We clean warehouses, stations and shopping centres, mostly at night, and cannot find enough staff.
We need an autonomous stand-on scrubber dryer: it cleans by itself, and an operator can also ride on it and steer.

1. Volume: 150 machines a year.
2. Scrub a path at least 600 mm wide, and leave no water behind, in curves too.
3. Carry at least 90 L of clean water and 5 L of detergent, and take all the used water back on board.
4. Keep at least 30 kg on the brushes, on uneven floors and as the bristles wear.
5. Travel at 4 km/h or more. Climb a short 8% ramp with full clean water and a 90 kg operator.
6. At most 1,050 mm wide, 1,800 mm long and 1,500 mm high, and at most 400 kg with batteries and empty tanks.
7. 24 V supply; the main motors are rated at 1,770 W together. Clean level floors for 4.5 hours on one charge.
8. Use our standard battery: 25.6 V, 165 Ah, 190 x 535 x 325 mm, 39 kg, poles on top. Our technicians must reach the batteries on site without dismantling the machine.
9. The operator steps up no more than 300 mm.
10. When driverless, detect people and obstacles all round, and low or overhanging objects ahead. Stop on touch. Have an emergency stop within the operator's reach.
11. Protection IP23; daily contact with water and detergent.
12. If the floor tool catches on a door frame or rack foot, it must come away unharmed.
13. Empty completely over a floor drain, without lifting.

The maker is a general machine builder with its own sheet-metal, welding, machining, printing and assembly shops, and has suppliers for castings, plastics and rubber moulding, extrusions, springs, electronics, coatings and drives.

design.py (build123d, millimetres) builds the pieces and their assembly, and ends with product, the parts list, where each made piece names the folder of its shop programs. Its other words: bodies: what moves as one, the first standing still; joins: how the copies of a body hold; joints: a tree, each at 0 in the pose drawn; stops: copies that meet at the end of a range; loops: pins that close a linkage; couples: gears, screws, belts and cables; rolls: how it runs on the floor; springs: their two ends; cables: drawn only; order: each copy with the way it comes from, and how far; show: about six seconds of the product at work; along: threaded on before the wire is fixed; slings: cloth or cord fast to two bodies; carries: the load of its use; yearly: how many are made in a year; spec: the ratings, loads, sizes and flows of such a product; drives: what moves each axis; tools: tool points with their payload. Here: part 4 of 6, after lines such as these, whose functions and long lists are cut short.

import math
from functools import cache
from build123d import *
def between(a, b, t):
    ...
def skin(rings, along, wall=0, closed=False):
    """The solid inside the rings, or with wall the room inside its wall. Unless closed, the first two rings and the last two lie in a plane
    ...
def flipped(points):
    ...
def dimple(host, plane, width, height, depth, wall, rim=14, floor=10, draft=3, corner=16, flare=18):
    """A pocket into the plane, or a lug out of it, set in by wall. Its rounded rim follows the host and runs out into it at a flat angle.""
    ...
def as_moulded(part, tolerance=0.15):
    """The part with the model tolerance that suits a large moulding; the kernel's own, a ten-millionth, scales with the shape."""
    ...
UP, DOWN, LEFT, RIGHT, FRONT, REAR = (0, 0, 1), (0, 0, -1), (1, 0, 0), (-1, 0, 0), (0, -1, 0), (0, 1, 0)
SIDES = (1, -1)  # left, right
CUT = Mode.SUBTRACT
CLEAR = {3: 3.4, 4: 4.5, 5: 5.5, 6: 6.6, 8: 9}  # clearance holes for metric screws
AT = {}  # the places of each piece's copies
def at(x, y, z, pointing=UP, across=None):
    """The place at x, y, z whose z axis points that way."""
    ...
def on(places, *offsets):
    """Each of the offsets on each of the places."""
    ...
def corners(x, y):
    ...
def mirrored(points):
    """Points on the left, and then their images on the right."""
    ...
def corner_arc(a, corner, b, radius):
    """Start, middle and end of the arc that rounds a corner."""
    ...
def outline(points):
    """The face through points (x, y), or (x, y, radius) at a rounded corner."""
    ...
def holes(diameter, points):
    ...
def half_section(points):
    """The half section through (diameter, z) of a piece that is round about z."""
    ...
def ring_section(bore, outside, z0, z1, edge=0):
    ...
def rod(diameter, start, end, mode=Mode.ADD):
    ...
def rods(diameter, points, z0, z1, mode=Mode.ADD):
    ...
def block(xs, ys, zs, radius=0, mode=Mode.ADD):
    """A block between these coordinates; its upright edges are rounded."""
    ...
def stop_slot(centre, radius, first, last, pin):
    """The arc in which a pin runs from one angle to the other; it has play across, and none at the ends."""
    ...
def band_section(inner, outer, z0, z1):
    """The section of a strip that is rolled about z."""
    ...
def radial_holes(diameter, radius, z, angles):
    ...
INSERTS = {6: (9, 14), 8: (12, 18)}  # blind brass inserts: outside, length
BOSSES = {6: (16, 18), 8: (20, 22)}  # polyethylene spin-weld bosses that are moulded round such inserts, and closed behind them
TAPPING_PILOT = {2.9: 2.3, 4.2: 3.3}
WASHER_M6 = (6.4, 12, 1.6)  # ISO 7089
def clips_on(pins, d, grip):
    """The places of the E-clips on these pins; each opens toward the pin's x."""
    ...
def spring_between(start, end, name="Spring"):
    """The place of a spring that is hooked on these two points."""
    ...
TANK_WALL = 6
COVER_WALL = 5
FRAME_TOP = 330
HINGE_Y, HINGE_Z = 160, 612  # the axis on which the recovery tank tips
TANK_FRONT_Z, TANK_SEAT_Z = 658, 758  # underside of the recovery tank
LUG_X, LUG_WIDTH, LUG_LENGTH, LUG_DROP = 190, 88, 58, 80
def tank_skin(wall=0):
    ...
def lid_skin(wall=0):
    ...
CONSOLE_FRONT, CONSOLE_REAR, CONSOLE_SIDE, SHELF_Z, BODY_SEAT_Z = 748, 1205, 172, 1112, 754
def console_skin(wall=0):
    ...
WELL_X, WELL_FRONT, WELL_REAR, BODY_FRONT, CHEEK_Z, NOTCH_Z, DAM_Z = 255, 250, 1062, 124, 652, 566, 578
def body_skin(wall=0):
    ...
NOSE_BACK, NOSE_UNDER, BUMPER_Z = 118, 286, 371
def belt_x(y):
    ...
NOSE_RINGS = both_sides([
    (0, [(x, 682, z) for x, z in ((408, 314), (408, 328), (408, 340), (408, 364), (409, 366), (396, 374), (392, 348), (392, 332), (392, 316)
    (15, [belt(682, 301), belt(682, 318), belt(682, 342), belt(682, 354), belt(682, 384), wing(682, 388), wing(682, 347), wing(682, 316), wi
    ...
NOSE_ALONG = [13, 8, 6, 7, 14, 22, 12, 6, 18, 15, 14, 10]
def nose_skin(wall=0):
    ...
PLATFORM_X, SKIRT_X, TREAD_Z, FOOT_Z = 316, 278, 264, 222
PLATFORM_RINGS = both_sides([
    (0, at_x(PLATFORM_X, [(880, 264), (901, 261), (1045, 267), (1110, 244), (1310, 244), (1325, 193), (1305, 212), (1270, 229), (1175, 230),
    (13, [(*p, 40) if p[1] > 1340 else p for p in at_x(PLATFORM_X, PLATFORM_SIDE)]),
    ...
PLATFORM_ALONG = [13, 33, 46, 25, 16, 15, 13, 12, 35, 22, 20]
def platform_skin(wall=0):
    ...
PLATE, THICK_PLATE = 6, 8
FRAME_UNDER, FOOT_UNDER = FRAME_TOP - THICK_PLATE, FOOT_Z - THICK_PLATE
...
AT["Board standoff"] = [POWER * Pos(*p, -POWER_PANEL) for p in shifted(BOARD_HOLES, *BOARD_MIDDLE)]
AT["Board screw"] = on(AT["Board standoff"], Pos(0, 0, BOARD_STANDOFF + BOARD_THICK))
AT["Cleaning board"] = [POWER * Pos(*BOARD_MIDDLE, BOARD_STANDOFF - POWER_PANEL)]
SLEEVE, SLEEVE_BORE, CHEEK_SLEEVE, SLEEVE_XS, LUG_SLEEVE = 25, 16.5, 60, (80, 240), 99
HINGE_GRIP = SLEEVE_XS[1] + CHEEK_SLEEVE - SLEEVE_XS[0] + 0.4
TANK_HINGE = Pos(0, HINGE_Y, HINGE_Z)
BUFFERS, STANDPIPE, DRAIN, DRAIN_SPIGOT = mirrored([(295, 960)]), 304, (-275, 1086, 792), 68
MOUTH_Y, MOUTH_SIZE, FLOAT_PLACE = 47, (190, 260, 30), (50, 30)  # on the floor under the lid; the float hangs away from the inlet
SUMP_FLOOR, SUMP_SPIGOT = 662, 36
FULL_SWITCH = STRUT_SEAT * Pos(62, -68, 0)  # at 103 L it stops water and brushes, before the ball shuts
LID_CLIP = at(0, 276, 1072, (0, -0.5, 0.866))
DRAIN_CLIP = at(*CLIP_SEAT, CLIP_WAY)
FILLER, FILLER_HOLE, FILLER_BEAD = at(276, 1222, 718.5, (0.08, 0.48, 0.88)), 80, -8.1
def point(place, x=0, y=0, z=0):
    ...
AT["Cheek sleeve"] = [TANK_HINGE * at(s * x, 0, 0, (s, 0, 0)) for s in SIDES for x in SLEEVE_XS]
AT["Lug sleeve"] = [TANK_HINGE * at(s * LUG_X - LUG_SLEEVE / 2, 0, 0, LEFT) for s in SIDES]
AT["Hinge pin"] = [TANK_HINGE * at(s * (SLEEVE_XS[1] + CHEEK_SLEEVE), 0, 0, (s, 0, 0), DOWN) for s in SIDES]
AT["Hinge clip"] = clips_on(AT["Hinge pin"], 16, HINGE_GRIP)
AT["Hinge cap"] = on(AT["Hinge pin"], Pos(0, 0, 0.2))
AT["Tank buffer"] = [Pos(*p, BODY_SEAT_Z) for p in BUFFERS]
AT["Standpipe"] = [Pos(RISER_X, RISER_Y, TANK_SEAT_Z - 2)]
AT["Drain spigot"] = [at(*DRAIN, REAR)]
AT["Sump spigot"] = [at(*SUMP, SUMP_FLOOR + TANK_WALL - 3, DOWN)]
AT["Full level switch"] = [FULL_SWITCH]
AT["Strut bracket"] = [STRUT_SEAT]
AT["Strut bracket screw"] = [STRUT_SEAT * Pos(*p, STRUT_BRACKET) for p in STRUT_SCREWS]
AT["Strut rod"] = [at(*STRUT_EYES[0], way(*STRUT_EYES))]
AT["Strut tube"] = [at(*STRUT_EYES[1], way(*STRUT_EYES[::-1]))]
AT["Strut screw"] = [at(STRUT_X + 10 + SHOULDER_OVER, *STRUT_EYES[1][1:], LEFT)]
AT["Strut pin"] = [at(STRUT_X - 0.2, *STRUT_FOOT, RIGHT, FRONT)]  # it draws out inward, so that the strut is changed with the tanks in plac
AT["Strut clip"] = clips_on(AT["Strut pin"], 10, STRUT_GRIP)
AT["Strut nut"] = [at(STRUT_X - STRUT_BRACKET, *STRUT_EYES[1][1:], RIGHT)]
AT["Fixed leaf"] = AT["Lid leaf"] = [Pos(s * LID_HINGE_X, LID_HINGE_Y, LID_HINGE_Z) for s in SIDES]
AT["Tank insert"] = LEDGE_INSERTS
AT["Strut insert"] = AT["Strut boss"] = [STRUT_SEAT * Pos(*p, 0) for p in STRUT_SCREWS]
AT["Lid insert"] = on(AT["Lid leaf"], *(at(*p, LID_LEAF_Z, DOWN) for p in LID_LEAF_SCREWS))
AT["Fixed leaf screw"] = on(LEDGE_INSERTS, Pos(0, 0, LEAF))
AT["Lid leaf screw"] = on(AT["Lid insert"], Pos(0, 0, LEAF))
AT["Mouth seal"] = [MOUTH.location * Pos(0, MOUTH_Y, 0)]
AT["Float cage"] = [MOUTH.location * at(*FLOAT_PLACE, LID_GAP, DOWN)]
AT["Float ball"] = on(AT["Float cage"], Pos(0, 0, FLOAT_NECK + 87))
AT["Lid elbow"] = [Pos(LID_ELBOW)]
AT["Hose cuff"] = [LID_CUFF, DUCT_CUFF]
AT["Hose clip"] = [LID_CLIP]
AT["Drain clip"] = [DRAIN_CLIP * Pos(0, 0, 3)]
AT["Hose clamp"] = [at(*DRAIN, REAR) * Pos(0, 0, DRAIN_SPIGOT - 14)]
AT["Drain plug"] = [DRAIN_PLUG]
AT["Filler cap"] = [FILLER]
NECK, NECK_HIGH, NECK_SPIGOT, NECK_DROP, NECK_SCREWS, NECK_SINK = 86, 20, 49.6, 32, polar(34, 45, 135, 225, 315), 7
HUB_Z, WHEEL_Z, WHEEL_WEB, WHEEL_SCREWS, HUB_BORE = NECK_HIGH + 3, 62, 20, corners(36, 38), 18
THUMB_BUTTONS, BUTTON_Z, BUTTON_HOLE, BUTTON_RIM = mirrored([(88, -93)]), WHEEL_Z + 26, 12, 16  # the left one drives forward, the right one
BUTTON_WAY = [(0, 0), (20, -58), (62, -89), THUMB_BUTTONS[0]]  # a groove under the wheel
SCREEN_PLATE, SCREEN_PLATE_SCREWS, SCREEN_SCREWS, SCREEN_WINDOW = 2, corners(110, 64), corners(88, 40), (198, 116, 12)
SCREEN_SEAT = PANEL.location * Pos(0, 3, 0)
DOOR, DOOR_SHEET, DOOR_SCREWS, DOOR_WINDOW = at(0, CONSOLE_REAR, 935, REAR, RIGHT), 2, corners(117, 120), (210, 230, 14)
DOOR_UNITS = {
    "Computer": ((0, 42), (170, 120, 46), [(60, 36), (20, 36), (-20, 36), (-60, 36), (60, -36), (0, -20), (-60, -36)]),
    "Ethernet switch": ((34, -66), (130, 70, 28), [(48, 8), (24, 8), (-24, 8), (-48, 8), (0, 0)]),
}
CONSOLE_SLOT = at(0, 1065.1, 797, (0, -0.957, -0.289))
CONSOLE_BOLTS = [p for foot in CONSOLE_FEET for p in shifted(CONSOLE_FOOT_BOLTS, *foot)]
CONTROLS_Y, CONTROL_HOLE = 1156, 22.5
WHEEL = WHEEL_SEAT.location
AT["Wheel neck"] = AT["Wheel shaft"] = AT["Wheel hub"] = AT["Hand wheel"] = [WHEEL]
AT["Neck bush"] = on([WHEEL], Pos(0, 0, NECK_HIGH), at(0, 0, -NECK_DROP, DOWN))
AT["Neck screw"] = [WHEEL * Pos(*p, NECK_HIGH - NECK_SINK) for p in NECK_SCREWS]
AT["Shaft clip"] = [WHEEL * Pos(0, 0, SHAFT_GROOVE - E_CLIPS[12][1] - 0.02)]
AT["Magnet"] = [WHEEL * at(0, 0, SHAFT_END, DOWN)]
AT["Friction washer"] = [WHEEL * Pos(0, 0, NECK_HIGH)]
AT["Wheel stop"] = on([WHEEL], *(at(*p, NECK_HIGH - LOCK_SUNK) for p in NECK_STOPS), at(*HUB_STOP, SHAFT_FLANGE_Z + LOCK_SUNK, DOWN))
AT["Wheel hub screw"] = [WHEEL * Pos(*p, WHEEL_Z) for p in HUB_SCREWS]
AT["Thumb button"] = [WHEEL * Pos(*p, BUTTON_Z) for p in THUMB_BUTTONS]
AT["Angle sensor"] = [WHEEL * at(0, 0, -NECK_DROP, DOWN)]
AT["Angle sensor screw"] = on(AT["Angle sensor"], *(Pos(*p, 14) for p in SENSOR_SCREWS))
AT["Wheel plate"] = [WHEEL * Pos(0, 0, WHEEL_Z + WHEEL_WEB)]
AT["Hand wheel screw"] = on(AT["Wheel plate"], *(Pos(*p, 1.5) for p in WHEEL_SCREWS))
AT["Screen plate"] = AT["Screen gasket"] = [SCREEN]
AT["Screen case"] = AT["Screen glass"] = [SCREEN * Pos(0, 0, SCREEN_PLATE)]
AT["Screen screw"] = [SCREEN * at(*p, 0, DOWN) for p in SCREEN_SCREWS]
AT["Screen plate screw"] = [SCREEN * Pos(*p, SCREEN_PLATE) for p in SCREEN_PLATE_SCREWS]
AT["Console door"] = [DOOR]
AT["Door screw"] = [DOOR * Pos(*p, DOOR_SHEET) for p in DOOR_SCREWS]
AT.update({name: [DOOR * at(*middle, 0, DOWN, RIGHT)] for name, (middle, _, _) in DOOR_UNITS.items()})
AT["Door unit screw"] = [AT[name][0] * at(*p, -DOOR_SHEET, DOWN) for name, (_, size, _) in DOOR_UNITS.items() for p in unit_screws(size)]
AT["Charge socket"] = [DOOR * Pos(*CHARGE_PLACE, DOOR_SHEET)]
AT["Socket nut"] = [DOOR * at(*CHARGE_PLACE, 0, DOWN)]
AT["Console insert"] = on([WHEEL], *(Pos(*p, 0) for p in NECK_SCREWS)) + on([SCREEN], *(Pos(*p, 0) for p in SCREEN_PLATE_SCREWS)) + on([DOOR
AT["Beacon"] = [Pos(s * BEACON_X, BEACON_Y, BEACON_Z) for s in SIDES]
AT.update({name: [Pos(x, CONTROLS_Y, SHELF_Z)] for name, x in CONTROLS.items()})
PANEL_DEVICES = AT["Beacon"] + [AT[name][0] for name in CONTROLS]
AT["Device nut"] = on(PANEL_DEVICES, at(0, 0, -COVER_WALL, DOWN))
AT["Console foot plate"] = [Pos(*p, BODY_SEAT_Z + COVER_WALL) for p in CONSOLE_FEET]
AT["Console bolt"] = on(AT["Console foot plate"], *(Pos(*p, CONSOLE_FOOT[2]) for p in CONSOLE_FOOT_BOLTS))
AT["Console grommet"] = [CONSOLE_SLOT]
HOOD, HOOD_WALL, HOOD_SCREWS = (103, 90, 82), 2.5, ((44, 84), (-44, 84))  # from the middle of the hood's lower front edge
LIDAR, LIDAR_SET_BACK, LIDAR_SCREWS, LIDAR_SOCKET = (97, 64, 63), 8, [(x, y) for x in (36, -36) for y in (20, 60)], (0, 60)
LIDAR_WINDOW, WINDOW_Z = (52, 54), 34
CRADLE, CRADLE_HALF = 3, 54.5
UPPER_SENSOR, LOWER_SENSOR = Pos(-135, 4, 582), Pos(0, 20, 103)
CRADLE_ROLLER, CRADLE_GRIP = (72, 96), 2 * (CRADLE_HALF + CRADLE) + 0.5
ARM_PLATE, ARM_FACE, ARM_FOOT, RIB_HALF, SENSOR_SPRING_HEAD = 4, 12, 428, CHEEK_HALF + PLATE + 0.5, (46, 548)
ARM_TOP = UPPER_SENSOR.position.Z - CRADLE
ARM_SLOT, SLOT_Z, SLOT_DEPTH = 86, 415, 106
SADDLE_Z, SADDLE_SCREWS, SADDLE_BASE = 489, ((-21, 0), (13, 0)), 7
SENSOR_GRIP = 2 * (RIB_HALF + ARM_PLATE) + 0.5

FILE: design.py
@cache
def make_sensor_hood():
    half, deep, high = HOOD[0] / 2, HOOD[1], HOOD[2]
    side = lambda w: Plane.YZ * outline([(w, -w), (deep + w, -w), (deep + w, high - w), (22 + w / 3, high - w, 14 - w), (w, high - 13 - w / 2, 6 - w)])
    front = lambda w: Plane.XZ * outline([(half - w, -w), (half - w, high - w, 10 - w), (w - half, high - w, 10 - w), (w - half, -w)])
    shape = lambda w: Solid.extrude(Pos(-half, 0, 0) * side(w), (2 * half, 0, 0)) & Solid.extrude(front(w), (0, 2 * deep, 0))
    with BuildPart() as hood:
        add(shape(0))
        add(shape(HOOD_WALL), mode=CUT)
        for x, y in HOOD_SCREWS:
            block((x - 6, x + 6), (y - 6, y + 6), (0, 16))
        rods(TAPPING_PILOT[2.9], HOOD_SCREWS, 0, 10, CUT)
        with BuildSketch(Plane.XZ):
            with Locations((0, WINDOW_Z)):
                RectangleRounded(LIDAR_WINDOW[0] + 0.8, LIDAR_WINDOW[1] + 0.8, 5)
        extrude(amount=-HOOD_WALL, mode=CUT)
        for x in (-27, -9, 9, 27):  # flutes
            block((x - 3.5, x + 3.5), (18, 62), (high - 1.2, high), 3, CUT)
    return hood.part


@cache
def make_lidar_case():
    half, deep, high = LIDAR[0] / 2, LIDAR[1], LIDAR[2]
    with BuildPart() as case:
        block((-half, half), (LIDAR_SET_BACK, LIDAR_SET_BACK + deep), (0, high), 6)
        rod(14, (*LIDAR_SOCKET, 0), (*LIDAR_SOCKET, -15))
        rods(4, LIDAR_SCREWS, 0, 8, CUT)
    return case.part


@cache
def make_lidar_window():
    with BuildPart() as window:
        with BuildSketch(Plane.XZ.offset(-LIDAR_SET_BACK)):
            with Locations((0, WINDOW_Z)):
                RectangleRounded(*LIDAR_WINDOW, 4.6)
        extrude(amount=LIDAR_SET_BACK + 1)
    return window.part


def cradle_channel(cheek):
    """A channel whose floor lies under z = 0, cut to the outline of its cheeks."""
    inner, outer = CRADLE_HALF, CRADLE_HALF + CRADLE
    section = outline(mirrored([(inner, 0, CRADLE), (inner, 120), (outer, 120), (outer, -CRADLE, 2 * CRADLE)]))
    extrude(Plane.XZ * section, 120, dir=REAR)
    extrude(Plane.YZ * outline(cheek), outer + 1, both=True, mode=Mode.INTERSECT)
    rods(CLEAR[4], LIDAR_SCREWS, -CRADLE, 0, CUT)
    rods(CLEAR[3], HOOD_SCREWS, -CRADLE, 0, CUT)
    rods(18, [LIDAR_SOCKET], -CRADLE, 0, CUT)


def make_upper_cradle():
    y, z = CRADLE_ROLLER
    with BuildPart() as cradle:
        cradle_channel([(0, -5), (92, -5), (92, 50, 20), (y + 12, z + 12, 10), (y - 14, z + 12, 12), (0, 66, 12)])
        rod(PIN_HOLE, (-60, y, z), (60, y, z), CUT)
    return cradle.part


def make_lower_cradle():
    with BuildPart() as cradle:
        cradle_channel([(0, -5), (106, -5), (106, 88, 6), (40, 88, 16), (0, 62, 12)])
    return cradle.part


def make_cradle_back():
    floor = LOWER_SENSOR.position.Z
    with BuildPart() as back:
        with BuildSketch(Plane.XZ):
            add(outline(mirrored([(CRADLE_HALF - 5, floor), (CRADLE_HALF, floor + 5), (CRADLE_HALF, floor + 80)])))
            holes(6, CHIN_SCREWS)
        extrude(amount=PLATE)
    return back.part


def make_cradle_roller():
    with BuildPart() as roller:
        revolve(ring_section(PIN_HOLE, 20, 0, 2 * CRADLE_HALF - 0.6, 0.5), Axis.Z)
    return roller.part


def make_sensor_arm():
    with BuildPart() as arm:
        with BuildSketch(Plane.XZ):
            add(outline([(-38, ARM_FOOT, 4), (38, ARM_FOOT, 4), (38, 532, 15), (62, 562, 15), (62, ARM_TOP), (-38, ARM_TOP)]))
            holes(5, shifted(SADDLE_SCREWS, 0, SADDLE_Z))
        extrude(amount=ARM_PLATE)
    return arm.part


@cache
def make_arm_rib():
    with BuildPart() as rib:
        with BuildSketch(Plane.YZ):
            add(outline([(ARM_FACE, ARM_FOOT), (46, ARM_FOOT, 12), (66, 448, 15), (62, 520, 40), (76, ARM_TOP), (ARM_FACE, ARM_TOP)]))
            holes(PIN_HOLE, [SENSOR_HINGE])
            holes(6, [SENSOR_SPRING_HEAD])
            stop_slot(SENSOR_HINGE, SENSOR_STOP_RADIUS, SENSOR_STOP_ANGLE - SENSOR_FOLD, SENSOR_STOP_ANGLE, 6)
        extrude(amount=ARM_PLATE)
    return rib.part


def make_cable_saddle():
    """It grips the lidar's cable behind the arm, so that folding does not pull at the plug"""
    x, y, _ = point(UPPER_SENSOR, *LIDAR_SOCKET)
    across, reach = x - SENSOR_ARM_X, y - ARM_FACE
    with BuildPart() as saddle:
        block((-25, across + 4.5), (-5, 5), (0, SADDLE_BASE), 1)
        block((across - 4.5, across + 4.5), (-5, 5), (0, reach + 5), 1)
        rod(6, (across, -5, reach), (across, 5, reach), CUT)
        rods(4, SADDLE_SCREWS, 0, SADDLE_BASE, CUT)
    return saddle.part


def cross_pin(centre, length):
    return [at(SENSOR_ARM_X - length / 2, *centre, LEFT)]


ARM_SPRING = ((SENSOR_ARM_X, *SENSOR_SPRING_FOOT), (SENSOR_ARM_X, *SENSOR_SPRING_HEAD))
AT["Sensor hood"] = AT["Lidar case"] = AT["Lidar window"] = [UPPER_SENSOR, LOWER_SENSOR]
AT["Lidar screw"] = on(AT["Lidar case"], *(at(*p, -CRADLE, DOWN) for p in LIDAR_SCREWS))
AT["Hood screw"] = on(AT["Sensor hood"], *(at(*p, -CRADLE, DOWN) for p in HOOD_SCREWS))
AT["Upper cradle"], AT["Lower cradle"] = [UPPER_SENSOR], [LOWER_SENSOR]
AT["Cradle back"] = [Pos(0, NOSE_BACK, 0)]
AT["Cradle screw"] = [at(x, BODY_FRONT, z, REAR) for x, z in CHIN_SCREWS]
AT["Cradle roller"] = [UPPER_SENSOR * at(0.3 - CRADLE_HALF, *CRADLE_ROLLER, LEFT)]
AT["Cradle pin"] = [UPPER_SENSOR * at(CRADLE_HALF + CRADLE, *CRADLE_ROLLER, LEFT, DOWN)]
AT["Cradle clip"] = clips_on(AT["Cradle pin"], 10, CRADLE_GRIP)
AT["Sensor arm"] = [Pos(SENSOR_ARM_X, ARM_FACE, 0)]
AT["Cable saddle"] = [at(SENSOR_ARM_X, ARM_FACE, SADDLE_Z, REAR)]
AT["Sensor arm screw"] = on(AT["Cable saddle"], *(at(*p, -ARM_PLATE, DOWN) for p in SADDLE_SCREWS))
AT["Arm rib"] = on([Pos(SENSOR_ARM_X, 0, 0)], *pair(RIB_HALF, ARM_PLATE))
AT["Sensor hinge pin"] = [at(SENSOR_ARM_X - RIB_HALF - ARM_PLATE, *SENSOR_HINGE, RIGHT)]
AT["Sensor hinge clip"] = clips_on(AT["Sensor hinge pin"], 10, SENSOR_GRIP)
AT["Sensor pin"] = cross_pin(SENSOR_STOP, 70) + cross_pin(SENSOR_SPRING_FOOT, 70) + cross_pin(SENSOR_SPRING_HEAD, 70)
AT["Arm spring"] = [spring_between(*ARM_SPRING, "Arm spring")]

# ---------------------------------------------------------------- bumpers and ultrasonic sensors
NOSE_RADIUS, NOSE_CENTRE, FRONT_BUMPER_ANGLE, SIDE_BUMPER_Y, SIDE_BUMPER = 1180, 1179, 11.4, 362, 424
RAIL_GAP, RAIL_BASE = 1, 2  # the rails stand on their inserts
FRONT_RAIL_SCREWS, FRONT_RAIL_WAY, SIDE_RAIL_SCREWS, SIDE_RAIL_WAY = (-9, 0, 9), 2, (-170, 0, 150), -130
RAIL_HALF_SECTION = [(0, 18), (9, 18), (9, 13), (7.5, 13), (7.5, 16), (RAIL_BASE, 16)]  # out from the nose, up
RAIL_SECTION = RAIL_HALF_SECTION + [(out, -up) for out, up in RAIL_HALF_SECTION[::-1]]
FRONT_RAIL = Pos(0, NOSE_CENTRE, BUMPER_Z) * Rot(0, 0, -90)
SONAR_DEPTH, SONAR_SCREWS, SONAR_BARREL = 16, ((21, 0), (-21, 0)), 14
SONAR_WINDOWS = [(at(0, -1, 418, FRONT), 76, 36)] + [(at(s * 396.4, 429, 647, (s * 0.99, -0.12, 0.04)), 76, 40) for s in SIDES]
NOSE_HATCH, NOSE_HATCH_SIZE = at(-15, 67, 517), (104, 44)
CHIN_SCOOPS, CHIN_SCOOP = [at(s * 100, 67, 238, (s * 0.08, -0.86, -0.51)) for s in SIDES], (76, 28, 9)
CHIN_SPACER, CHIN_HOLE = 45, 22


def edge_section():
    """The rubber of a safety edge: a foot for the rail, and a round nose."""
    half = [(6, 6), (RAIL_BASE, 6), (RAIL_BASE, 16), (7.5, 16), (7.5, 13), (9, 13), (9, 15), (33, 15, 15)]
    return outline(half + [(p[0], -p[1], *p[2:]) for p in half[::-1]])


def edge_hollow():
    """The room for the contact strip; it is sealed at both ends."""
    return Pos(20, 0) * Face(Wire.make_circle(8))


def on_front_arc(section):
    return Rot(0, 0, -FRONT_BUMPER_ANGLE) * Pos(NOSE_RADIUS + RAIL_GAP, 0, 0) * (Plane.XZ * section)


def make_front_rail():
    with BuildPart() as rail:
        revolve(on_front_arc(outline(RAIL_SECTION)), Axis.Z, 2 * FRONT_BUMPER_ANGLE)
        radial_holes(CLEAR[6], NOSE_RADIUS, 0, (*FRONT_RAIL_SCREWS, FRONT_RAIL_WAY))
    return rail.part


def make_front_edge():
    with BuildPart() as edge:
        revolve(on_front_arc(edge_section()), Axis.Z, 2 * FRONT_BUMPER_ANGLE)
        revolve(Rot(0, 0, 0.2) * on_front_arc(edge_hollow()), Axis.Z, 2 * FRONT_BUMPER_ANGLE - 0.4, mode=CUT)
    return edge.part


@cache
def make_side_rail():
    with BuildPart() as rail:
        extrude(Plane.XZ * outline(RAIL_SECTION), SIDE_BUMPER / 2, both=True)
        for y in (*SIDE_RAIL_SCREWS, SIDE_RAIL_WAY):
            rod(CLEAR[6], (0, y, 0), (RAIL_BASE, y, 0), CUT)
    return rail.part


@cache
def make_side_edge():
    with BuildPart() as edge:
        extrude(Plane.XZ * edge_section(), SIDE_BUMPER / 2, both=True)
        extrude(Plane.XZ * edge_hollow(), SIDE_BUMPER / 2 - 4, both=True, mode=CUT)
    return edge.part


@cache
def make_lead_bush():
    """It lines the hole by which a safety edge's lead leaves its rail."""
    with BuildPart() as bush:
        revolve(half_section([(4.6, -3), (6, -3), (7.2, -0.5), (7.2, -0.1), (6.5, -0.1), (6.5, RAIL_BASE), (9, RAIL_BASE), (9, RAIL_BASE + 1), (4.6, RAIL_BASE + 1)]), Axis.Z)
        block((-0.8, 0.8), (-4, 4), (-3, RAIL_BASE), mode=CUT)
    return bush.part


@cache
def make_sonar():
    with BuildPart() as sonar:
        with BuildSketch():
            SlotOverall(54, 16)
            holes(CLEAR[3], SONAR_SCREWS)
        extrude(amount=4)
        rods(14, [(8, 0), (-8, 0)], 4, 10)
        rod(SONAR_BARREL - 0.5, (0, 0, 0), (0, 0, -10))
    return sonar.part


def front_rail_seat(angle):
    return FRONT_RAIL * Rot(0, 0, angle) * at(NOSE_RADIUS + RAIL_GAP, 0, 0, LEFT)


BELT_SKEW = math.degrees(math.atan(belt_x(1) - belt_x(0)))
AT["Front rail"] = AT["Front edge"] = [FRONT_RAIL]
AT["Side rail"] = AT["Side edge"] = [Pos(s * (belt_x(SIDE_BUMPER_Y) + RAIL_GAP), SIDE_BUMPER_Y, BUMPER_Z) * Rot(0, 0, -s * BELT_SKEW) * Rot(0, 90 - 90 * s, 0) for s in SIDES]
RAIL_INSERTS = [front_rail_seat(angle) for angle in FRONT_RAIL_SCREWS] + on(AT["Side rail"], *(at(0, y, 0, LEFT) for y in SIDE_RAIL_SCREWS))
RAIL_WAYS = [front_rail_seat(FRONT_RAIL_WAY)] + on(AT["Side rail"], at(0, SIDE_RAIL_WAY, 0, LEFT))
AT["Lead bush"] = RAIL_WAYS
AT["Rail screw"] = on(RAIL_INSERTS, Pos(0, 0, RAIL_BASE))
AT["Sonar"] = [place * Pos(0, 0, -SONAR_DEPTH) for place, _, _ in SONAR_WINDOWS]
AT["Sonar screw"] = on(AT["Sonar"], *(Pos(*p, 4) for p in SONAR_SCREWS))

# ---------------------------------------------------------------- corner pods and planar lidars
POD_WALL, POD_FLOOR, FRONT_POD_ROOF, REAR_POD_ROOF, POD_GAP = 4.2, 210, 284, TREAD_Z + 5, 0.6
POD_BOSS = (11, 11)  # across and high, for the tapping screws
FRONT_SCANNER, REAR_SCANNER = at(383, 108, POD_FLOOR, UP, (0.756, 0.655, 0)), at(-387, 1493, POD_FLOOR, UP, (-0.686, -0.727, 0))
SCANNER_BODY, SCANNER_SCREWS, GUARD_SCREWS = 60, ((39, 0), (-39, 0)), ((16, 76), (-16, 76))
FRONT_POD_SCREWS, POD_WAY, REAR_POD_SCREWS = ((360, 200), (340, 130), (322, 84)), (348, 166), ((-278, 1370), (-243, 1443), (-205, 1485))
GUARD, GUARD_RADIUS, GUARD_DROP, GUARD_BAND, GUARD_ARC = 3, 46, 60, (2, 29), 220


def level(z, *points):
    return [(x, y, z) for x, y in points]


def capped(rings):
    """The rings with a smaller one in the plane of the first and of the last."""
    inset = lambda ring: [between([sum(c) / len(ring) for c in zip(*ring)], p, 0.45) for p in ring]
    return [(0, inset(rings[0][1])), *rings, (0, inset(rings[-1][1]))]


FRONT_POD_RINGS = capped([
    (7, level(POD_FLOOR, (285, 88), (372, 36), (456, 110), (352, 250), (285, 250), (255, 112))),
    (6, level(232, (250, 76), (372, 27), (466, 108), (370, 306), (293, 306), (236, 106))),
    (7, level(256, (212, 62), (372, 27), (466, 108), (388, 372), (300, 372), (205, 100))),
    (6, level(270, (208, 44), (368, 36), (453, 112), (390, 374), (305, 374), (202, 95))),
    (9, level(FRONT_POD_ROOF, (215, 38), (330, 48), (388, 128), (378, 366), (314, 366), (210, 88))),
])
REAR_POD_RINGS = capped([
    (8, level(POD_FLOOR, (-285, 1296), (-330, 1296), (-460, 1484), (-383, 1566), (-176, 1552), (-176, 1480))),
    (8, level(230, (-285, 1296), (-336, 1296), (-470, 1484), (-383, 1576), (-176, 1558), (-176, 1480))),
    (8, level(252, (-285, 1296), (-336, 1296), (-470, 1484), (-383, 1576), (-176, 1558), (-176, 1480))),
    (8, level(REAR_POD_ROOF, (-285, 1296), (-331, 1296), (-456, 1484), (-381, 1563), (-176, 1553), (-176, 1480))),
])


def upright_holes(diameter, points, z0, z1):
    return [(Pos(*p, z1), diameter, z1 - z0) for p in points]


def scanner_holes(place, screws):
    """A hole is its place on the outer face, its diameter and its depth."""
    return [(place * at(0, 0, 0, DOWN), SCANNER_BODY + 1, 8)] + [(place * at(*p, 0, DOWN), TAPPING_PILOT[4.2], POD_BOSS[1] + 1) for p in screws]


def bore_out(hole_list):
    add([place * Solid.make_cylinder(d / 2, depth + 4, Plane((0, 0, -depth))) for place, d, depth in hole_list], mode=CUT, clean=False)


def pod_shell(rings, along, host, scanner, screws):
    bosses = [scanner * Solid.make_cylinder(POD_BOSS[0] / 2, POD_BOSS[1], Plane((*p, 0))) for p in screws]
    shell = skin(rings, along).cut(skin(rings, along, POD_WALL).cut(*bosses)).cut(host)
    add(max(shell.solids(), key=lambda solid: solid.volume), clean=False)


def make_front_pod():
    roof = upright_holes(CLEAR[6], FRONT_POD_SCREWS, FRONT_POD_ROOF - 8, FRONT_POD_ROOF) + upright_holes(14, [POD_WAY], FRONT_POD_ROOF - 8, FRONT_POD_ROOF)
    floor = upright_holes(WASHER_M6[1] + 1, FRONT_POD_SCREWS, POD_FLOOR - 2, 250) + scanner_holes(FRONT_SCANNER, SCANNER_SCREWS + GUARD_SCREWS)
    with BuildPart() as pod:
        pod_shell(FRONT_POD_RINGS, [12, 12, 12, 16, 16, 16], skin(NOSE_RINGS, NOSE_ALONG, -2 * POD_GAP), FRONT_SCANNER, SCANNER_SCREWS + GUARD_SCREWS)
        bore_out(roof + floor)
    return as_moulded(pod.part, 0.04)

def make_rear_pod():
    with BuildPart() as pod:
        pod_shell(REAR_POD_RINGS, [8, 10, 18, 18, 10, 8], skin(PLATFORM_RINGS, PLATFORM_ALONG, -POD_GAP), REAR_SCANNER, SCANNER_SCREWS)
        bore_out(upright_holes(CLEAR[6], REAR_POD_SCREWS, TREAD_Z, REAR_POD_ROOF) + scanner_holes(REAR_SCANNER, SCANNER_SCREWS))
    return as_moulded(pod.part, 0.04)


@cache
def make_scanner():
    """A planar lidar, hung upside down; its window is 200 above the floor."""
    with BuildPart() as scanner:
        with BuildSketch(Plane.XY.offset(-3)):
            SlotOverall(92, 24)
            Circle(SCANNER_BODY / 2 + 3)
            holes(CLEAR[4], SCANNER_SCREWS)
        extrude(amount=3)
        revolve(half_section([(0, -20), (48, -20), (52, -3), (SCANNER_BODY, -3), (SCANNER_BODY, 30, 3), (0, 30)]), Axis.Z)
        block((-7, 7), (-6, 18), (30, 40), 2)  # socket
    return scanner.part


@cache
def make_scanner_cap():
    with BuildPart() as cap:
        revolve(half_section([(0, -34), (62, -34, 3), (62, -20, 2), (0, -20)]), Axis.Z)
    return cap.part


def make_scanner_guard():
    t, foot, back = GUARD, -GUARD_DROP, 52
    section = [(-GUARD_RADIUS, foot), (back + t, foot, 2 * t), (back + t, -t, t), (88, -t), (88, 0), (back, 0, 2 * t), (back, foot + t, t), (-GUARD_RADIUS, foot + t)]
    with BuildPart() as guard:
        extrude(Plane.YZ * outline(section), GUARD_RADIUS, both=True)
        plan = mirrored([(GUARD_RADIUS, -GUARD_RADIUS, GUARD_RADIUS), (GUARD_RADIUS, 22, 10), (28, 38, 6), (28, 88, 6)])
        extrude(outline(plan), foot, mode=Mode.INTERSECT)
        rods(CLEAR[4], GUARD_SCREWS, -t, 0, CUT)
    return guard.part


def make_guard_band():
    thick, high = GUARD_BAND
    with BuildPart() as band:
        revolve(band_section(GUARD_RADIUS - thick, GUARD_RADIUS, 0, high), Axis.Z, GUARD_ARC)
    return band.part


AT["Scanner"] = AT["Scanner cap"] = [FRONT_SCANNER, REAR_SCANNER]
AT["Scanner screw"] = on(AT["Scanner"], *(at(*p, -3, DOWN) for p in SCANNER_SCREWS))
AT["Scanner guard"] = [FRONT_SCANNER]
AT["Guard band"] = [FRONT_SCANNER * Pos(0, 0, GUARD - GUARD_DROP) * Rot(0, 0, -90 - GUARD_ARC / 2)]
AT["Guard screw"] = [FRONT_SCANNER * at(*p, -GUARD, DOWN) for p in GUARD_SCREWS]
FRONT_POD_INSERTS, REAR_POD_INSERTS = [at(*p, FRONT_POD_ROOF, DOWN) for p in FRONT_POD_SCREWS], [Pos(*p, REAR_POD_ROOF - POD_WALL) for p in REAR_POD_SCREWS]
for pod, inserts in (("Front pod", FRONT_POD_INSERTS), ("Rear pod", REAR_POD_INSERTS)):
    AT[f"{pod} washer"] = on(inserts, Pos(0, 0, POD_WALL))
    AT[f"{pod} screw"] = on(inserts, Pos(0, 0, POD_WALL + WASHER_M6[2]))

# ---------------------------------------------------------------- rotational mouldings
# Each is its skin less the room inside the wall. Holes are drilled, and windows (place, width, height, radius, depth) routed, afterwards.
TREAD_RIBS, RIB_HALF_SPAN, RIB_SWEEP, RIB = range(1180, 1481, 60), 190, 40, (4.5, 2.5)
PLATFORM_SPACER = PLATFORM_X - RAIL_FACE + 0.2
PEDAL = 48
BODY_RECESSES = [(Plane(at(297, HINGE_Y + 3, 640, (1, -0.1, 0))), 48, 100, 10), (Plane(at(335, 860, 338, (1, 0, -0.18))), 34, 80, 11)]  # round the hinge cap, and in the lower edge
PLATFORM_WAY = at(-304, 1425, 228, (-0.94, 0, 0.34))  # for the rear lidar's cables
AT["Body insert"] = AT["Body boss"] = [at(*p, FRAME_TOP, DOWN) for p in BODY_BOLTS] + [Pos(*p, BODY_SEAT_Z + COVER_WALL) for p in CONSOLE_BOLTS]
AT["Small body insert"] = AT["Small body boss"] = AT["Tank buffer"] + [POWER * Pos(*p, -POWER_PANEL) for p in POWER_SCREWS]
AT["Body bolt"] = [at(*p, FRAME_UNDER, DOWN) for p in BODY_BOLTS]
AT["Nose insert"] = AT["Nose boss"] = [at(x, NOSE_BACK, z, REAR) for x, z in NOSE_BOLTS]
AT["Small nose insert"] = RAIL_INSERTS + FRONT_POD_INSERTS
AT["Nose bolt"] = on(AT["Nose insert"], Pos(0, 0, PLATE))
AT["Chin spacer"] = [at(CHIN_BOLT[0], NOSE_BACK - COVER_WALL, CHIN_BOLT[1], FRONT)]
AT["Chin bolt"] = on(AT["Chin spacer"], Pos(0, 0, CHIN_SPACER))
AT["Platform insert"] = [at(*p, FOOT_Z, DOWN) for p in PLATFORM_SCREWS] + REAR_POD_INSERTS
AT["Platform screw"] = [at(*p, FOOT_UNDER, DOWN) for p in PLATFORM_SCREWS]
AT["Tread buffer"] = [Pos(*p, FOOT_Z) for p in TREAD_BUFFERS]
AT["Tread buffer screw"] = [at(*p, FOOT_UNDER, DOWN) for p in TREAD_BUFFERS]
AT["Platform spacer"] = [at(s * RAIL_FACE, *PLATFORM_BOLT, (s, 0, 0)) for s in SIDES]
AT["Platform washer"] = on(AT["Platform spacer"], Pos(0, 0, PLATFORM_SPACER))
AT["Platform bolt"] = on(AT["Platform washer"], Pos(0, 0, 2))
AT["Platform switch"] = [Pos(*FOOT_SWITCH, FOOT_Z)]
AT["Platform switch screw"] = on(AT["Platform switch"], *(at(*p, -THICK_PLATE, DOWN) for p in FOOT_SWITCH_SCREWS))


def drilled(places, diameter, depth=12):
    return [(place, diameter, depth) for place in places]


def for_inserts(name, d):
    return drilled(AT[name], *INSERTS[d])


def for_bosses(name, d):
    return drilled(AT[name], *BOSSES[d])


TANK_HOLES = for_inserts("Tank insert", 6) + drilled([TANK_HINGE * at(s * (LUG_X + LUG_SLEEVE / 2), 0, 0, (s, 0, 0)) for s in SIDES], SLEEVE, LUG_SLEEVE)
TANK_HOLES += [(at(RISER_X, RISER_Y, TANK_SEAT_Z, DOWN), DUCT_TUBE, 12), (at(*DRAIN, REAR) * Pos(0, 0, 44), DUCT_TUBE, 62), (DRAIN_CLIP, 8, 12)]
TANK_HOLES += [(at(*SUMP, SUMP_FLOOR - 4, DOWN), SUMP_TUBE, 16), (FULL_SWITCH, SPIN_PLUG, 12)] + for_bosses("Strut boss", 6)
TANK_WINDOWS = [(AT["Mouth seal"][0], *MOUTH_SIZE, 9)]
LID_HOLES = for_inserts("Lid insert", 6) + drilled(AT["Lid elbow"], DUCT_TUBE, 9) + drilled(on(AT["Float cage"], Pos()), DUCT_TUBE) + drilled([LID_CLIP], 8)
BODY_HOLES = for_bosses("Body boss", 8) + for_bosses("Small body boss", 6) + drilled(AT["Low level switch"], SPIN_PLUG) + drilled(AT["Hinge pin"], SLEEVE, HINGE_GRIP + 4) + drilled(on(AT["Tank outlet"], at(0, 0, 0, DOWN)), 20)
BODY_WINDOWS = [(FILLER, FILLER_HOLE, FILLER_HOLE, FILLER_HOLE / 2, 14)]
CONSOLE_HOLES = for_inserts("Console insert", 6) + drilled([WHEEL], NECK_SPIGOT + 0.4) + drilled(PANEL_DEVICES, CONTROL_HOLE) + drilled([at(*p, BODY_SEAT_Z, DOWN) for p in CONSOLE_BOLTS], BOSSES[8][0] + 0.5)
CONSOLE_WINDOWS = [(SCREEN_SEAT, *SCREEN_WINDOW, 8), (DOOR, *DOOR_WINDOW, 8), (CONSOLE_SLOT, *CABLE_SLOT, CABLE_SLOT[1] / 2, 8)]
NOSE_HOLES = for_bosses("Nose boss", 8) + for_inserts("Small nose insert", 6) + drilled([at(x, NOSE_BACK, z, REAR) for x, z in NOSE_WAYS], GROMMET_HOLE + 10)
NOSE_HOLES += drilled(RAIL_WAYS, 10) + drilled([at(*POD_WAY, NOSE_UNDER, DOWN)], 14) + drilled(AT["Sonar"], SONAR_BARREL) + drilled(on(AT["Sonar"], *(Pos(*p, 0) for p in SONAR_SCREWS)), TAPPING_PILOT[2.9], 8)
NOSE_HOLES += drilled(on(AT["Chin bolt"], Pos(0, 0, 40)), CHIN_HOLE, 50) + drilled([at(CHIN_BOLT[0], NOSE_BACK, CHIN_BOLT[1], REAR)], CLEAR[8])
NOSE_WINDOWS = [(at(SENSOR_ARM_X, NOSE_BACK / 2, SLOT_Z + SLOT_DEPTH), ARM_SLOT, NOSE_BACK + 30, 10, SLOT_DEPTH), (NOSE_HATCH, *NOSE_HATCH_SIZE, 9, 22)]
PLATFORM_HOLES = for_inserts("Platform insert", 6) + drilled(AT["Platform washer"], 16.5, 44) + drilled([PLATFORM_WAY], 14, 115)
PLATFORM_HOLES += drilled([at(*p, FOOT_Z, DOWN) for p in TREAD_BUFFERS], TREAD_BUFFER[0] + 2) + drilled([Pos(*FOOT_SWITCH, TREAD_Z + RIB[1] + 1)], PEDAL + 2, TREAD_Z - FOOT_Z + 10)


def rout_out(window_list):
    shape = lambda w, h, r, depth: Solid.extrude(Pos(0, 0, -depth) * outline([(x, y, r) for x, y in corners(w / 2, h / 2)]), (0, 0, depth + 4))
    for place, *size in window_list:
        add(place * shape(*size), mode=CUT, clean=False)


def hollow(shape, wall):
    add(shape(), clean=False)
    add(shape(wall), mode=CUT, clean=False)


@cache
def nose_form(wall=0):
    pockets = [dimple(nose_skin(), Plane(place), *size, SONAR_DEPTH, -wall, rim=9, floor=6, draft=4, corner=10, flare=15) for place, *size in SONAR_WINDOWS]
    scoops = [dimple(nose_skin(), Plane(place), *CHIN_SCOOP, -wall, rim=8, floor=5, draft=8, corner=12, flare=12) for place in CHIN_SCOOPS]
    return nose_skin(wall).cut(*pockets, *scoops)


@cache
def body_form(wall=0):
    left = [dimple(None, plane, *size, -wall, rim=9, floor=3, draft=8, corner=14, flare=11) for plane, *size in BODY_RECESSES]
    return body_skin(wall).cut(*left, *(recess.mirror(Plane.YZ) for recess in left))


@cache
def platform_form(wall=0):
    """The tread's ribs are so narrow that they mould solid."""
    if wall:
        return platform_skin(wall)
    arcs = [Edge.make_three_point_arc((RIB_HALF_SPAN, y - RIB_SWEEP), (0, y), (-RIB_HALF_SPAN, y - RIB_SWEEP)) for y in TREAD_RIBS]
    return platform_skin().fuse(*(Solid.extrude(Pos(0, 0, TREAD_Z - 1) * Face(arc.offset_2d(RIB[0] / 2)), (0, 0, RIB[1] + 1)) for arc in arcs))


def make_recovery_tank():
    with BuildPart() as tank:
        hollow(tank_skin, TANK_WALL)
        bore_out(TANK_HOLES)
        rout_out(TANK_WINDOWS)
    return as_moulded(tank.part)


def make_lid():
    with BuildPart() as lid:
        hollow(lid_skin, COVER_WALL)
        bore_out(LID_HOLES)
    return as_moulded(lid.part)


def make_solution_tank():
    with BuildPart() as body:
        hollow(body_form, TANK_WALL)
        bore_out(BODY_HOLES)
        rout_out(BODY_WINDOWS)
    return as_moulded(body.part)


def make_console():
    with BuildPart() as console:
        hollow(console_skin, COVER_WALL)
        bore_out(CONSOLE_HOLES)
        rout_out(CONSOLE_WINDOWS)
    return as_moulded(console.part)


def make_nose():
    with BuildPart() as nose:
        hollow(nose_form, COVER_WALL)
        bore_out(NOSE_HOLES)
        rout_out(NOSE_WINDOWS)
    return as_moulded(nose.part)


def make_platform():
    with BuildPart() as platform:
        hollow(platform_form, COVER_WALL)
        bore_out(PLATFORM_HOLES)
    return as_moulded(platform.part)


@cache
def make_platform_spacer():
    with BuildPart() as spacer:
        revolve(ring_section(8.5, 15.8, 0, PLATFORM_SPACER, 0.3), Axis.Z)
    return spacer.part


@cache
def make_tread_buffer():
    """These stand on the foot plate, and carry the tread under the operator's weight."""
    with BuildPart() as buffer:
        revolve(half_section([(8, 0), (TREAD_BUFFER[0], 0), TREAD_BUFFER, (0, TREAD_BUFFER[1]), (0, 10), (8, 10)]), Axis.Z)
    return buffer.part

def make_platform_switch():
    """A sprung pedal under the operator's toe. It stands on the foot plate, clear of the tread, and bottoms on its own case after 6."""
    high = TREAD_Z - FOOT_Z
    with BuildPart() as switch:
        revolve(half_section([(0, -THICK_PLATE), (14, -THICK_PLATE), (14, 0), (PEDAL, 0), (PEDAL, high + 4), (30, high + 4), (30, high + 10), (66, high + 10), (66, high + 17, 5), (0, high + 19)]), Axis.Z)
        rods(5, FOOT_SWITCH_SCREWS, 0, 12, CUT)
    return switch.part


for name in ("Recovery tank", "Lid", "Solution tank", "Console", "Nose", "Platform", "Front pod", "Rear pod", "Suction hose", "Drain hose"):
    AT[name] = [Pos()]

# ---------------------------------------------------------------- ways of cables and tubes
WIRING_Y, TRAY_Z, RAIL_WAY = 972, 316, 222  # in front of the power panel; under the frame plate; inside the rails
RED, BLUE_LEAD, BLACK_LEAD, DATA, TUBE = "#b8261c rubber", "#1f3f8f rubber", "black rubber", "#3c6e4a rubber", "#cfd6d8 plastic"


def cable(d, finish, *stops):
    """A cable through stops (x, y, z), which are on the frame unless a body follows; its bends have a radius of three diameters."""
    points, bodies = [Vector(stop[:3]) for stop in stops], [stop[3] if len(stop) > 3 else "frame" for stop in stops]
    entry = lambda k, p, a, b: [bodies[k], [round(c, 1) for c in p], [round(c, 3) for c in (points[b] - points[a]).normalized()]]
    through = [entry(0, points[0], 0, 1)]
    for k in range(1, len(points) - 1):
        start, _, end = corner_arc(*points[k - 1 : k + 2], 3.05 * d)
        through += [entry(k, start, k - 1, k), entry(k, end, k, k + 1)]
    return {"d": d, "finish": finish, "through": through + [entry(-1, points[-1], -2, -1)]}


def socket(name, number):
    """The socket of a unit on the power panel or in the console, or a plug on the cleaning board; and the corner in front of it."""
    if name == "Cleaning board":
        x, y, z = point(AT[name][0], *BOARD_PLUGS[number], 12)
    else:
        _, size, sockets = {**POWER_UNITS, **DOOR_UNITS}[name]
        x, y, z = point(AT[name][0], *sockets[number], size[2] + SOCKET_HIGH)
    return [(x, y, z), (x, WIRING_Y if y < WELL_REAR else 1120, z)]


def link(d, finish, a, b, *by):
    return cable(d, finish, *socket(*a), *by, *socket(*b)[::-1])


def down_slot(x, z=TRAY_Z):
    return [(x, CABLE_SLOTS[0][1], 356), (x, CABLE_SLOTS[0][1], z)]


def up_to_console(x, row=0):
    return [point(CONSOLE_SLOT, x, row, 80), point(CONSOLE_SLOT, x, row, -44)]


def along_rail(side, x):
    """Forward along a rail, and further in past the exhaust pipe on the left and the sump valve on the right."""
    start, end, step = {1: (600, 500, 108), -1: (470, 420, 66)}[side]
    return [(side * x, 900, TRAY_Z), (side * x, start, TRAY_Z), (side * (x - step), end, TRAY_Z), (side * (x - step), 220, TRAY_Z)]


def into_nose(side, x, lane):
    """On through the front plate."""
    way_x, way_z = side * NOSE_WAYS[0][0] + lane, NOSE_WAYS[0][1]
    return [*along_rail(side, x), (way_x, 152, way_z), (way_x, 72, way_z)]


def to_front_scanner(x, lane, beside):
    way = (POD_WAY[0] + beside, POD_WAY[1])
    return [*into_nose(1, x, lane), *round_nose(1, 340 + beside)[:1], (*way, 345 + beside), (*way, POD_FLOOR + 35), point(FRONT_SCANNER, beside, 18, 35)]


def to_rear_scanner(x, beside):
    return [*down_slot(x, 200), (x, 1300, 200), *lead(PLATFORM_WAY * Pos(beside, 0, 0), -125, 30), point(REAR_SCANNER, beside, 18, 35)]


def round_nose(side, z):
    return [(side * 255, 68, z), (side * 336, 150, z)]


def lead(place, start, end):
    """The end of a cable on a place's axis, and its first corner."""
    return [point(place, z=start), point(place, z=end)]


def from_console(number, x, slot_x):
    return [*socket("Ethernet switch", number), *up_to_console(x)[::-1], *down_slot(slot_x)]


def pole(battery, plus, y=0, z=0):
    return point(AT["Battery"][battery], BATTERY_POLES[not plus][0], BATTERY_POLES[0][1] + y, BATTERY[2] + POLE_HIGH + z)


def port(name, x, y):
    return point(AT[name][0], x, y, WATER_Z)


def on_body(body, *points):
    return [(*p, body) for p in points]


POWER_CABLES = [
    cable(11, RED, pole(1, True, -15, -10), pole(1, True, -55, -10), pole(0, True, -55, -10), pole(0, True, -15, -10)),
    cable(11, BLUE_LEAD, pole(1, False, -15, -10), pole(1, False, -95, 12), pole(0, False, -95, 12), pole(0, False, -15, -10)),
    cable(11, RED, pole(0, True), pole(0, True, 0, 36), socket("Battery plug", 0)[0]),
    cable(11, BLUE_LEAD, pole(0, False), pole(0, False, 0, 36), *socket("Battery plug", 1)[::-1]),
    link(11, RED, ("Battery plug", 2), ("Main fuse", 1)),
    link(11, RED, ("Main fuse", 0), ("Contactor", 0)),
    link(11, RED, ("Contactor", 1), ("Fuse box", 0)),
    link(11, BLUE_LEAD, ("Battery plug", 3), ("Fuse box", 1)),
    link(11, RED, ("Main fuse", 0), ("Fuse box", 2)),
    link(4, BLACK_LEAD, ("Fuse box", 8), ("Safety relay", 4)),
    link(9, RED, ("Fuse box", 3), ("Traction driver", 0)),
    link(9, BLUE_LEAD, ("Fuse box", 9), ("Traction driver", 4)),
    link(6, BLACK_LEAD, ("Fuse box", 4), ("Cleaning board", "supply")),
    link(6, BLACK_LEAD, ("Fuse box", 5), ("DC converter", 0)),
    link(7, BLACK_LEAD, ("Fuse box", 6), ("Steering driver", 0)),
    link(9, RED, ("Fuse box", 7), ("Brush driver", 0)),
    link(9, BLUE_LEAD, ("Fuse box", 10), ("Brush driver", 5)),
    link(4, BLACK_LEAD, ("Fuse box", 11), ("Cleaning board", "logic")),
    *(cable(9, colour, *socket("Fuse box", k), *up_to_console(x, 9), *lead(AT["Charge socket"][0] * Pos(pin, 0, 0), -46, -90)[::-1]) for colour, k, x, pin in ((RED, 12, 40, -8), (BLUE_LEAD, 13, 29, 8))),
    link(6, BLACK_LEAD, ("DC converter", 1), ("Computer", 6), *up_to_console(-8)),
]
MOTOR_CABLES = [
    cable(10, BLACK_LEAD, *socket("Traction driver", 2), (0, WIRING_Y + 8, 560), (0, STEER_Y, 560), *on_body("fork", (0, STEER_Y, FORK_Z + FORK / 2), (100, STEER_Y, FORK_Z + FORK / 2), point(AT["Traction motor"][0], 0, 82, 100))),
    cable(8, BLACK_LEAD, *socket("Steering driver", 2), (-12, WIRING_Y + 8, 575), (-12, 480, 575), (-12, 480, 400), (-12, 412, 400), (-210, 412, 400), point(AT["Steering motor"][0], -90, 16, 70)),
    cable(8, BLACK_LEAD, *socket("Brush driver", 1), (12, WIRING_Y + 8, 590), (12, 480, 590), (12, 480, 382), (12, 416, 382), (SUCTION_X, 416, 382), point(AT["Suction motor"][0], 0, 47, -60)),
    cable(8, BLACK_LEAD, *socket("Brush driver", 3), *down_slot(-105, 302), (-45, 860, 310), (36, 820, 308), (30, 720, 290), *on_body("deck", *(point(BRUSH_PLACES[0], x, -195, 195) for x in (-108, -60)))),
    cable(8, BLACK_LEAD, *socket("Brush driver", 2), *down_slot(-136, 296), (-62, 935, 296), *on_body("deck", *(point(BRUSH_PLACES[1], x, -195, 195) for x in (-108, -60)))),
    cable(6, BLACK_LEAD, *socket("Cleaning board", "deck"), (12, WIRING_Y + 8, 550), *on_body("deck actuator", *lead(AT["Actuator"][0] * Pos(ACTUATOR_SOCKET), 0, 80)[::-1])),
    cable(6, BLACK_LEAD, *socket("Cleaning board", "squeegee"), (-12, WIRING_Y + 8, 520), *on_body("squeegee actuator", *lead(AT["Squeegee actuator"][0] * Pos(ACTUATOR_SOCKET), 0, 52)[::-1])),
    cable(4, BLACK_LEAD, *socket("Cleaning board", "pump"), *down_slot(100, 313), (70, 900, 313), *(point(AT["Water pump"][0], 0, y, -11) for y in (90, 28))),
    cable(4, BLACK_LEAD, *socket("Cleaning board", "dosing"), *down_slot(114), (80, 900, TRAY_Z), (80, 660, TRAY_Z), *(point(AT["Dosing pump"][0], 0, y, -11) for y in (90, 28))),
    cable(4, BLACK_LEAD, *socket("Cleaning board", "valve"), *down_slot(136), (200, 900, TRAY_Z), (200, 600, TRAY_Z), *(point(AT["Water valve"][0], 17, y, -53) for y in (70, 20))),
    cable(4, BLACK_LEAD, *socket("Cleaning board", "sump"), *down_slot(-114, 308), (-226, 900, 308), (-226, 370, 308), *(point(AT["Sump valve"][0], x, -35, -34) for x in (60, 30))),
]
CONTROL_CABLES = [
    link(4, DATA, ("Cleaning board", "bus"), ("Traction driver", 3)),
    link(4, DATA, ("Traction driver", 1), ("Brush driver", 4)),
    link(4, DATA, ("Brush driver", 4), ("Steering driver", 1)),
    link(4, DATA, ("Steering driver", 1), ("Computer", 4), *up_to_console(0)),
    link(4, BLACK_LEAD, ("Cleaning board", "stop"), ("Safety relay", 3)),
    link(4, BLACK_LEAD, ("Safety relay", 1), ("Contactor", 2)),
    link(4, BLACK_LEAD, ("Safety relay", 5), ("Traction driver", 5)),
    link(4, BLACK_LEAD, ("Safety relay", 6), ("Steering driver", 3)),
    cable(4, BLACK_LEAD, *socket("Safety relay", 7), *up_to_console(-16, -8), (-82, 1095, 1048), *lead(AT["Key switch"][0] * Pos(5, 0, 0), -46, -64)[::-1]),
    cable(3, BLACK_LEAD, *socket("Safety relay", 11), *up_to_console(20, 9), *lead(AT["Charge socket"][0] * Pos(0, 10, 0), -46, -76)[::-1]),
    cable(4, BLACK_LEAD, *socket("Traction driver", 6), *up_to_console(0, -8), (8, 1085, 900), (8, 980, 1070), point(WHEEL, z=-90), *on_body("hand wheel", point(WHEEL, z=WHEEL_Z + 2))),
    *(cable(3, BLACK_LEAD, *on_body("hand wheel", *(point(WHEEL, *p, WHEEL_Z + 2) for p in line), point(WHEEL, *line[-1], BUTTON_Z - 14))) for line in (BUTTON_WAY, flipped(BUTTON_WAY))),
    cable(4, BLACK_LEAD, *socket("Safety relay", 0), *up_to_console(8), (8, 1095, 1048), *lead(AT["Stop button"][0], -46, -64)[::-1]),
    cable(4, BLACK_LEAD, *socket("Fuse box", 8), *up_to_console(-16), (-88, 1095, 1048), *lead(AT["Key switch"][0], -46, -64)[::-1]),
    cable(4, BLACK_LEAD, *socket("Computer", 0), *lead(AT["Selector"][0], -46, -64)[::-1]),
    cable(6, DATA, *socket("Computer", 1), *(point(AT["Screen case"][0], 0, 20, z) for z in (-90, -32))),
    cable(4, DATA, *socket("Computer", 2), (0, 980, 1080), *lead(AT["Angle sensor"][0] * Pos(0, 14, 0), 22, 52)[::-1]),
    link(6, DATA, ("Computer", 5), ("Ethernet switch", 4)),
    cable(4, BLACK_LEAD, *socket("Cleaning board", "beacons"), *up_to_console(16), (60, 1080, 960), *lead(AT["Beacon"][0], -46, -72)[::-1]),
    cable(4, BLACK_LEAD, *lead(AT["Beacon"][0], -46, -72), *lead(AT["Beacon"][1], -46, -72)[::-1]),
    cable(4, BLACK_LEAD, *socket("Safety relay", 10), *down_slot(152, 200), (120, FOOT_SWITCH[1], 200), (*FOOT_SWITCH, 200), (*FOOT_SWITCH, FOOT_UNDER)),
    cable(3, BLACK_LEAD, *socket("Cleaning board", "empty"), *down_slot(124), *along_rail(1, RAIL_WAY - 11), (70, LOW_SWITCH[1], 304), (*LOW_SWITCH, 304), point(AT["Low level switch"][0], z=6)),
    cable(3, BLACK_LEAD, *socket("Cleaning board", "full"), (240, WIRING_Y, 560), (240, 415, 560), (195, 415, 560), (195, 272, 560), (195, 272, 610), (180, 410, 600), *on_body("tank", *lead(FULL_SWITCH, 6, 36)[::-1])),
]
SENSOR_CABLES = [
    cable(3, BLACK_LEAD, *socket("Safety relay", 2), *down_slot(-92), *into_nose(-1, RAIL_WAY + 10, 0), *round_nose(-1, BUMPER_Z), *lead(RAIL_WAYS[2], 6, -32)[::-1]),
    *(cable(3, BLACK_LEAD, *lead(RAIL_WAYS[0], 6, -50), *round_nose(side, BUMPER_Z - 8), *lead(RAIL_WAYS[k], 6, -32)[::-1]) for k, side in enumerate(SIDES, 1)),
    cable(4, BLACK_LEAD, *socket("Cleaning board", "sonar"), *down_slot(166), *into_nose(1, RAIL_WAY + 8, 5), *lead(AT["Sonar"][0], -10, -50)[::-1]),
    *(cable(4, BLACK_LEAD, *lead(AT["Sonar"][0], -10, -46), (side * 80, 64, 392), *round_nose(side, 392), (side * 358, 330, 400), *lead(AT["Sonar"][k], -10, -27)[::-1]) for k, side in enumerate(SIDES, 1)),
    cable(6, DATA, *from_console(3, -40, -160), *into_nose(-1, RAIL_WAY, -6), (-135, 70, 400), *on_body("sensor arm", *(point(UPPER_SENSOR, *LIDAR_SOCKET, z) for z in (-116, -15)))),
    cable(6, BLACK_LEAD, *from_console(2, -30, -150), *along_rail(-1, RAIL_WAY - 7), (0, 146, 296), (0, 146, 56), *(point(LOWER_SENSOR, *LIDAR_SOCKET, z) for z in (-47, -15))),
    cable(6, DATA, *from_console(0, 40, 160), *to_front_scanner(RAIL_WAY, -4, -2)),
    cable(4, BLACK_LEAD, *socket("Safety relay", 8), *down_slot(144), *to_front_scanner(RAIL_WAY - 6, 1, 3)),
    cable(6, DATA, *from_console(1, -24, -120)[:-2], *to_rear_scanner(-120, -2)),
    cable(4, BLACK_LEAD, *socket("Safety relay", 9), *to_rear_scanner(-126, 3)),
]

TUBES = [
    cable(12, TUBE, (WATER_X, OUTLET_Y + 30, FRAME_UNDER + WATER_Z), port("Strainer", 0, -42)),
    cable(12, TUBE, port("Strainer", 0, 42), port("Water valve", 0, -36)),
    cable(12, TUBE, port("Water valve", 0, 36), port("Water valve", 0, 107), port("Water pump", 44, 12)),
    cable(12, TUBE, port("Water pump", -44, 12), port("Mixing block", 40, 12)),
    cable(7, TUBE, port("Dosing pump", 44, 12), port("Mixing block", -40, 12)),
    cable(6, TUBE, (*CAN_OUTLET, SERVICE_Z - 30), (*CAN_OUTLET, 296), port("Dosing pump", -72, 12), port("Dosing pump", -44, 12)),
    *(cable(10, TUBE, port("Mixing block", 10 * side, 42), port("Mixing block", 10 * side, 100), *on_body("deck", *lead(nipple, 24, 110)[::-1])) for side, nipple in zip(SIDES, AT["Feed nipple"])),
    cable(45, "#2e2e30 rubber", (*point(AT["Squeegee elbow"][0], 0, -ELBOW_REACH - 22, SQUEEGEE_ELBOW_HIGH), "squeegee"), (-198, 1226, 158), (RISER_X, RISER_Y, 151), (RISER_X, RISER_Y, RISER_FOOT)),
    cable(SUMP_TUBE, "#2e2e30 rubber", (*point(AT["Sump spigot"][0], z=SUMP_SPIGOT), "tank"), point(AT["Sump valve"][0], z=30)),  # it stretches from 280 to 380 as the tank tips
]

if __name__ == "__main__":
    assembly = Compound(children=[
        *[place * make_frame_plate() for place in AT["Frame plate"]],  # Frame plate
        *[place * make_rail() for place in AT["Rail"]],  # Rail
        *[place * make_front_plate() for place in AT["Front plate"]],  # Front plate
        *[place * make_cross_plate() for place in AT["Cross plate"]],  # Cross plate
        *[place * make_foot_plate() for place in AT["Foot plate"]],  # Foot plate
        *[place * make_tower() for place in AT["Tower"]],  # Tower
        *[place * make_tower_cap() for place in AT["Tower cap"]],  # Tower cap
        *[place * make_spring_lug() for place in AT["Spring lug"]],  # Spring lug
        *[place * make_battery_stop() for place in AT["Battery stop"]],  # Battery stop
